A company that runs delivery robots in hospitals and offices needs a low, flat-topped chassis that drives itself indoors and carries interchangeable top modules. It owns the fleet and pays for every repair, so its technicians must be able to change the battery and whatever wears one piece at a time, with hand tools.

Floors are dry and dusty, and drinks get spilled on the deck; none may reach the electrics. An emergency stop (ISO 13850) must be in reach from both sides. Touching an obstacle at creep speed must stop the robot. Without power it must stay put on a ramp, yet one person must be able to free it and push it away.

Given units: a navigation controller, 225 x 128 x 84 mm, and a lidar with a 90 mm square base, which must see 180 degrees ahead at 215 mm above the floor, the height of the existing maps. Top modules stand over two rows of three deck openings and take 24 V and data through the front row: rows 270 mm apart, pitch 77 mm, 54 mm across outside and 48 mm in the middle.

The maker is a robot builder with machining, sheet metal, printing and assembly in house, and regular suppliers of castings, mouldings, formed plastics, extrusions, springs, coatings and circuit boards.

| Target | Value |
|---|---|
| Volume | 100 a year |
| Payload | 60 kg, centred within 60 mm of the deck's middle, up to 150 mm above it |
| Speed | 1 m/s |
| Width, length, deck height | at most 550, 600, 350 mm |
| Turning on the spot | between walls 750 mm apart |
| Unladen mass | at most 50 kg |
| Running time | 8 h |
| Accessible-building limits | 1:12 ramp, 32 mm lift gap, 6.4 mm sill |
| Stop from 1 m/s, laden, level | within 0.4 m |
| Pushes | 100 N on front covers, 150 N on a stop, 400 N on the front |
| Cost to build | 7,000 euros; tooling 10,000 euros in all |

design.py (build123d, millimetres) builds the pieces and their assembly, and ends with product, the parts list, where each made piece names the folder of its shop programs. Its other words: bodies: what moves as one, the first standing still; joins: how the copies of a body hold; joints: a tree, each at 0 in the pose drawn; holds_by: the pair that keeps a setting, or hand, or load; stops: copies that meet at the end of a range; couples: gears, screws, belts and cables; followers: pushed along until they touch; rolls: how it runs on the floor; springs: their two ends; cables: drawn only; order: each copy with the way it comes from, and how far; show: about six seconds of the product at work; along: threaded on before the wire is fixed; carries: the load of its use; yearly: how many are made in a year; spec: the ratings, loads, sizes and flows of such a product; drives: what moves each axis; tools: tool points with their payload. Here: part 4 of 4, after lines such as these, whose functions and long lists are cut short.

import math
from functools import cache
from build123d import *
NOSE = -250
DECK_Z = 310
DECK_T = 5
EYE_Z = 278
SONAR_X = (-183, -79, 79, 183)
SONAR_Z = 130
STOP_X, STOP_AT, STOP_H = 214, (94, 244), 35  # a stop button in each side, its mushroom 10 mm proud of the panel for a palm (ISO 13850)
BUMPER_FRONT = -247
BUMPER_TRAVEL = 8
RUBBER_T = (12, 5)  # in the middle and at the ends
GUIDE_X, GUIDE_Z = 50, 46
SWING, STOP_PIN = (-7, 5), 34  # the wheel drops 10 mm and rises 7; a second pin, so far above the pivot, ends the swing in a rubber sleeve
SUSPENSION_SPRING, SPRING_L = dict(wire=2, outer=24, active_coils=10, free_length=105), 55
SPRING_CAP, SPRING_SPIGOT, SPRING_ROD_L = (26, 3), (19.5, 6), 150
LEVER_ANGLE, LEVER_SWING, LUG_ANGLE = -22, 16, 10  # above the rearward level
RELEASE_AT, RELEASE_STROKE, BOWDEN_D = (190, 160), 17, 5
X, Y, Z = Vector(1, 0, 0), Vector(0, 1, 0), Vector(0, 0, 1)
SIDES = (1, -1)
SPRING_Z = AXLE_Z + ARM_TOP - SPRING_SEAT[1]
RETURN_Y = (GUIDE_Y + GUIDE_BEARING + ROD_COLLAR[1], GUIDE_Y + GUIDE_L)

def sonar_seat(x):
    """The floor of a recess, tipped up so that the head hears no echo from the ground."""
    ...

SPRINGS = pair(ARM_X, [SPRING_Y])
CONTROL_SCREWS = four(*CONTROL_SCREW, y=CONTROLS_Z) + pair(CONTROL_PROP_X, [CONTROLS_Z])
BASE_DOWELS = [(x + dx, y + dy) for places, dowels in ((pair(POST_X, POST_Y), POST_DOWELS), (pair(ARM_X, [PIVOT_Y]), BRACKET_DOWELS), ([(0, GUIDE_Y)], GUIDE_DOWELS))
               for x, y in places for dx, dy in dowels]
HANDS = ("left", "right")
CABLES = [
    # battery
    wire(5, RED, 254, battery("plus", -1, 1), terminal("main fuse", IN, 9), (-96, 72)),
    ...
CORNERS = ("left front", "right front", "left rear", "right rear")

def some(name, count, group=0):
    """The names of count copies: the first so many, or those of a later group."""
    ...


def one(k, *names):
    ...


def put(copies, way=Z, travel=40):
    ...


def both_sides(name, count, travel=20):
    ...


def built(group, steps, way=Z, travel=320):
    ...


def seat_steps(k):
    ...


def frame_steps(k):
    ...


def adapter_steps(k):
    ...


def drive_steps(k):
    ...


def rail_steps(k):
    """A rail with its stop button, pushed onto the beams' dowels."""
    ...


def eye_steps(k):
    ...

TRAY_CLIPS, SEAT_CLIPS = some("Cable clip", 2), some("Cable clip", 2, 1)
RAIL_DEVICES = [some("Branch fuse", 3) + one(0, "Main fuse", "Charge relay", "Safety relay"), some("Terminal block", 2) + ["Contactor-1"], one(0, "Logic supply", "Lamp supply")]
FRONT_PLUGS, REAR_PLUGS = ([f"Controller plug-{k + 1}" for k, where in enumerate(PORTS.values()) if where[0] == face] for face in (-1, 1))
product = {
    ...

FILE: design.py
    "stops": [
        *[{"joint": f"{hand} suspension", "at": end, "between": [f"Bump sleeve-{k + 1}", f"Pivot pin-{2 * k + 2}"]} for k, hand in enumerate(HANDS) for end in SWING],
        {"joint": "bumper", "at": 0, "between": ["Guide rod-1", "Guide block-1"]},
        {"joint": "bumper", "at": BUMPER_TRAVEL, "between": ["Bumper-1", "Guide block-1"]},
    ],
    "couples": [{"follows": f"{hand} brake lever", "drive": f"{hand} release", "ratio": LEVER_SWING / RELEASE_STROKE, "cable": True} for hand in HANDS],
    "followers": [{"joint": f"{hand} plunger", "between": [f"Switch plunger-{k + 1}", "Bumper-1"], "toward": -1} for k, hand in enumerate(HANDS)],
    "springs": [
        *[{"copy": f"Return spring-{k + 1}", "from": ["bumper", [s * GUIDE_X, RETURN_Y[0], GUIDE_Z]], "to": ["frame", [s * GUIDE_X, RETURN_Y[1], GUIDE_Z]]} for k, s in enumerate(SIDES)],
        *[{"copy": f"Suspension spring-{k + 1}", "from": [f"{HANDS[k]} arm", [x, y, SPRING_Z]], "to": ["frame", [x, y, SPRING_Z + SPRING_L]]} for k, (x, y) in enumerate(SPRINGS)],
    ],
    # The payload's centre of mass lies within 60 mm of the deck's middle, and at most 150 mm above it; the sums take its worst place, and 105 kg in all.
    # The body stands on its four casters: on a 1:12 ramp at 0.5 m/s2 the front pair still carries 80 N. Empty, on the level, each pair carries 50 N or more.
    # Springs and unsprung weight lay 310 N on the tyres, whatever the load, and each newton of forward push adds 0.63 N. The motors push with 153 N, 306 N at peak.
    # A 1:12 ramp asks 105 N, a 32 mm lift gap 205 N on 440 N (friction 0.46), a 6.4 mm sill 275 N on 485 N (0.56); it takes all three nose first.
    # Braking, the tyres grip with 135 N: 1.5 m/s2, which stops it from 1 m/s in 0.34 m. The brakes hold 188 N; parked on a 1:12 ramp it needs 85 N.
    # The controller keeps to 1 m/s and 0.5 m/s2, to 0.5 m/s down a ramp, and to 0.1 m/s in reverse and within 0.5 m of an obstacle:
    # it then stops in 5.4 of the 6.5 mm that the bumper has left after its switch opens. Stairs are fenced off in its map.
    "drives": [
        *[{"joint": f"{hand} wheel", "by": one(k, "Hub stator", "Hub magnets"), "rated": 6.5, "peak": 13, "speed": 1200, "brake": True} for k, hand in enumerate(HANDS)],
        {"joint": "lidar", "by": ["Lidar base-1", "Lidar mirror-1"], "rated": 0.01, "peak": 0.02, "speed": 5400},
    ],
    # It steers by running its wheels at different speeds; only straight travel is listed
    "rolls": {"along": -Y, "wheels": [*[[f"{hand} wheel", f"Tyre-{k + 1}"] for k, hand in enumerate(HANDS)], *[[f"{corner} caster", *some("Caster wheel", 2, k)] for k, corner in enumerate(CORNERS)]]},
    "tools": [{"on": "Deck-1", "at": [0, 0, DECK_Z + DECK_T], "payload_kg": 60}],
    "carries": [{"on": ["Deck-1"], "newtons": 600}],
    "cables": CABLES,
    "order": [
        {"put": ["Base plate-1"]},
        put(some("Base dowel", len(BASE_DOWELS)), Z, 10),
        *seat_steps(0), *seat_steps(1), put(some("Seat screw", 8)),
        *[put(one(k, "Bumper switch", "Switch plunger"), X * s) for k, s in enumerate(SIDES)], *both_sides("Switch screw", 2),
        put(some("Front post", 2) + some("Rear post", 2)), put(some("Post screw", 8), -Z, 20),
        put(some("Spring rod", 2)), put(some("Jam nut", 2), Z, SPRING_ROD_L), *drive_steps(0), *drive_steps(1),
        *frame_steps(0), *frame_steps(1), put(some("Frame screw", 6), Z, 155),
        *adapter_steps(0), *adapter_steps(1), put(some("Adapter screw", 4)),
        *built("bumper guide", [{"put": ["Guide block-1"]}, put(some("Guide rod", 2), Y, 100), put(some("Return spring", 2), Y, 50), put(["Guide lid-1"], Y, 20), put(some("Lid screw", 2), Y, 20)]),
        put(some("Guide screw", 4)),
        put(["Motor driver-1"], Z, 160), put(some("Driver screw", 4)),
        *built("battery stop", [{"put": ["Battery stop-1"]}, put(["Battery connector-1", *some("Battery contact", 2)], -Y), put(some("Connector screw", 2), -Y, 20)]), put(some("Stop screw", 2)),
        *built("bridge", [{"put": ["Lidar bridge-1"]}, put(some("Levelling stud", 3), -Z, 35)]), put(some("Bridge screw", 4)),
        put(some("Levelling nut", 3)),
        *built("lidar", [{"put": ["Lidar plate-1"]}, put(one(0, "Lidar base", "Lidar window", "Lidar mirror", "Lidar lamp")), put(some("Lidar screw", 4), -Z, 20)]),
        put(some("Levelling nut", 3, 1)), put(some("Lidar plug", 2), Y, 15),
        *built("electrics", [
            {"put": ["Electronics tray-1"]},
            put(some("Tray nut", 6) + some("Standoff", 8), -Z, 15), put(TRAY_CLIPS, -Y, 10),
            put(one(0, "Sonar board", "Light board") + some("Mounting rail", 3) + some("Tray grommet", 2)),
            put(some("Board screw", 8) + some("Mounting rail screw", 6))]),
        put(some("Tray screw", 4)), *[put([copy]) for copies in RAIL_DEVICES for copy in copies], put(some("End clamp", 6)), put(["Controller-1"], Z, 140), put(some("Controller screw", 4)),
        put(FRONT_PLUGS, -Y, 12), put(REAR_PLUGS, Y, 12), put(["Coax plug-1"]),
        *built("service panel", [
            {"put": ["Service panel-1"]},
            *built("controls", [
                {"put": ["Control plate-1"]}, put(some("Control standoff", len(CONTROL_SCREWS)), Y, 20),
                put(one(0, "Start button", "Main switch", "Ethernet socket", "Charge socket"), Y), put(some("Panel nut", 4), -Y),
                put(["Dock block-1", *some("Dock pad", 2)], Y), put(some("Dock screw", 2), -Y, 20)], Y, 40),
            put(some("Control screw", len(CONTROL_SCREWS)), -Y, 20),
            *[put(one(k, "Release sleeve", "Release knob"), Y) for k in (0, 1)], put(some("Panel nut", 11)[9:], -Y),
            put(["Speaker-1"], -Y), put(some("Speaker screw", 2), Y, 20),
            put(some("Antenna", 2)), put(some("Antenna nut", 2), -Z, 10)], Y, 60),
        put(some("Service screw", 8), Y, 20),
        *built("top frame", [
            {"put": some("Deck beam", 3)}, *both_sides("Beam dowel", 6, travel=10),
            *built("shelf", [{"put": ["Socket shelf-1"]}, put(["USB socket-1", "Ethernet socket-2", "Power socket-1"]), put(some("Panel nut", 7)[4:], -Z)], -Z, 50),
            put(["Gutter-1"], -Z), put(some("Shelf screw", 2), Y, 20), put(some("Shelf screw", 2, 1), -Y, 20),
            *rail_steps(0), *rail_steps(1), *both_sides("Beam screw", 3, travel=35)], travel=110),
        put(some("Rail screw", 8)),
        *built("shell", [
            {"put": ["Front shell-1"]},
            put(some("Shell rib", 2), Y),
            *[put([f"Ultrasonic head-{k + 1}"], Plane(sonar_seat(x)).z_dir, 30) for k, x in enumerate(SONAR_X)],
            *[step for k in (0, 1) for step in built(f"{HANDS[k]} block", [{"put": one(k, "Shell block")}, put(some("Shell insert", 2, k), X * SIDES[k], 10)], Y, 40)],
            put(["Rim-1"])], -Y, 90),
        *built("visor", [{"put": ["Visor-1"]}, put(some("Visor rib", 2), Y), *eye_steps(0), *eye_steps(1)], -Y, 120),
        *both_sides("Visor screw", 2),
        *built("rear shell", [{"put": ["Rear shell-1"]}, put(some("Rear sonar", 2), Y, 30)], Y, 70),
        *built("rear visor", [{"put": ["Rear visor-1"]}, put(some("Rear rib", 2), -Y)], Y, 40),
        *both_sides("Rear screw", 4),
        # What wears or is serviced goes on last, each on its own.
        put(["Left panel-1"], X), put(["Right panel-1"], -X), *both_sides("Panel screw", 5), *both_sides("Shell screw", 2),
        put(["Bumper-1"], -Y), put(some("Rod screw", 2), -Z, 25), put(["Bumper strip-1"], -Y), put(some("Strip screw", 6), -Y, 25),
        *[put(one(k, "Caster plate", "Caster fork") + some("Caster wheel", 2, k), -Z, 105) for k in range(4)], put(some("Caster screw", 16), -Z, 105),
        put(["Battery-1"], Y, 260), *built("hatch", [{"put": ["Battery hatch-1"]}, put(["Battery pad-1"], -Y, 10)], Y, 40), put(some("Hatch screw", 4), Y, 20),
        put(["Deck-1"]), put(some("Deck screw", 8) + some("Bonding screw", 2)),
    ],
    "show": [
        {"light": True, "move": {"lidar": 720}, "seconds": 0.8},
        {"move": {"roll": 420, "lidar": 2160}, "seconds": 1.6},
        {"move": {"roll": 492, "lidar": 2880}, "seconds": 0.8, "steady": True},
        {"move": {"roll": 500, "bumper": BUMPER_TRAVEL, "lidar": 3060}, "seconds": 0.3},
        {"move": {"bumper": 0, "roll": 460, "lidar": 3780, **{f"{corner} swivel": 180 for corner in CORNERS}}, "seconds": 0.8},
        {"move": {"roll": 100, "lidar": 5400}, "seconds": 2},
    ],
    "spec": {
        "size": [2 * (STOP_X + STOP_H), None, DECK_Z + DECK_T],  # over the stop buttons
        "grams": 40000,
        "loads": [
            {"on": "Bumper strip-1", "newtons": 400, "way": Y, "at": [0, BUMPER_FRONT - RUBBER_T[0], GUIDE_Z]},  # the drives' peak push, and a margin
            *[{"on": cover, "newtons": 100, "way": Y, "at": [0, NOSE, z]} for cover, z in (("Front shell-1", SONAR_Z), ("Visor-1", EYE_Z))],  # a hand
            {"on": "Stop button-1", "newtons": 150, "way": -X, "at": [STOP_X + STOP_H, *STOP_AT]},  # a palm's blow
        ],
        "volts": 24,
        "watts": 90,
        "run_hours": 8,
    },
}
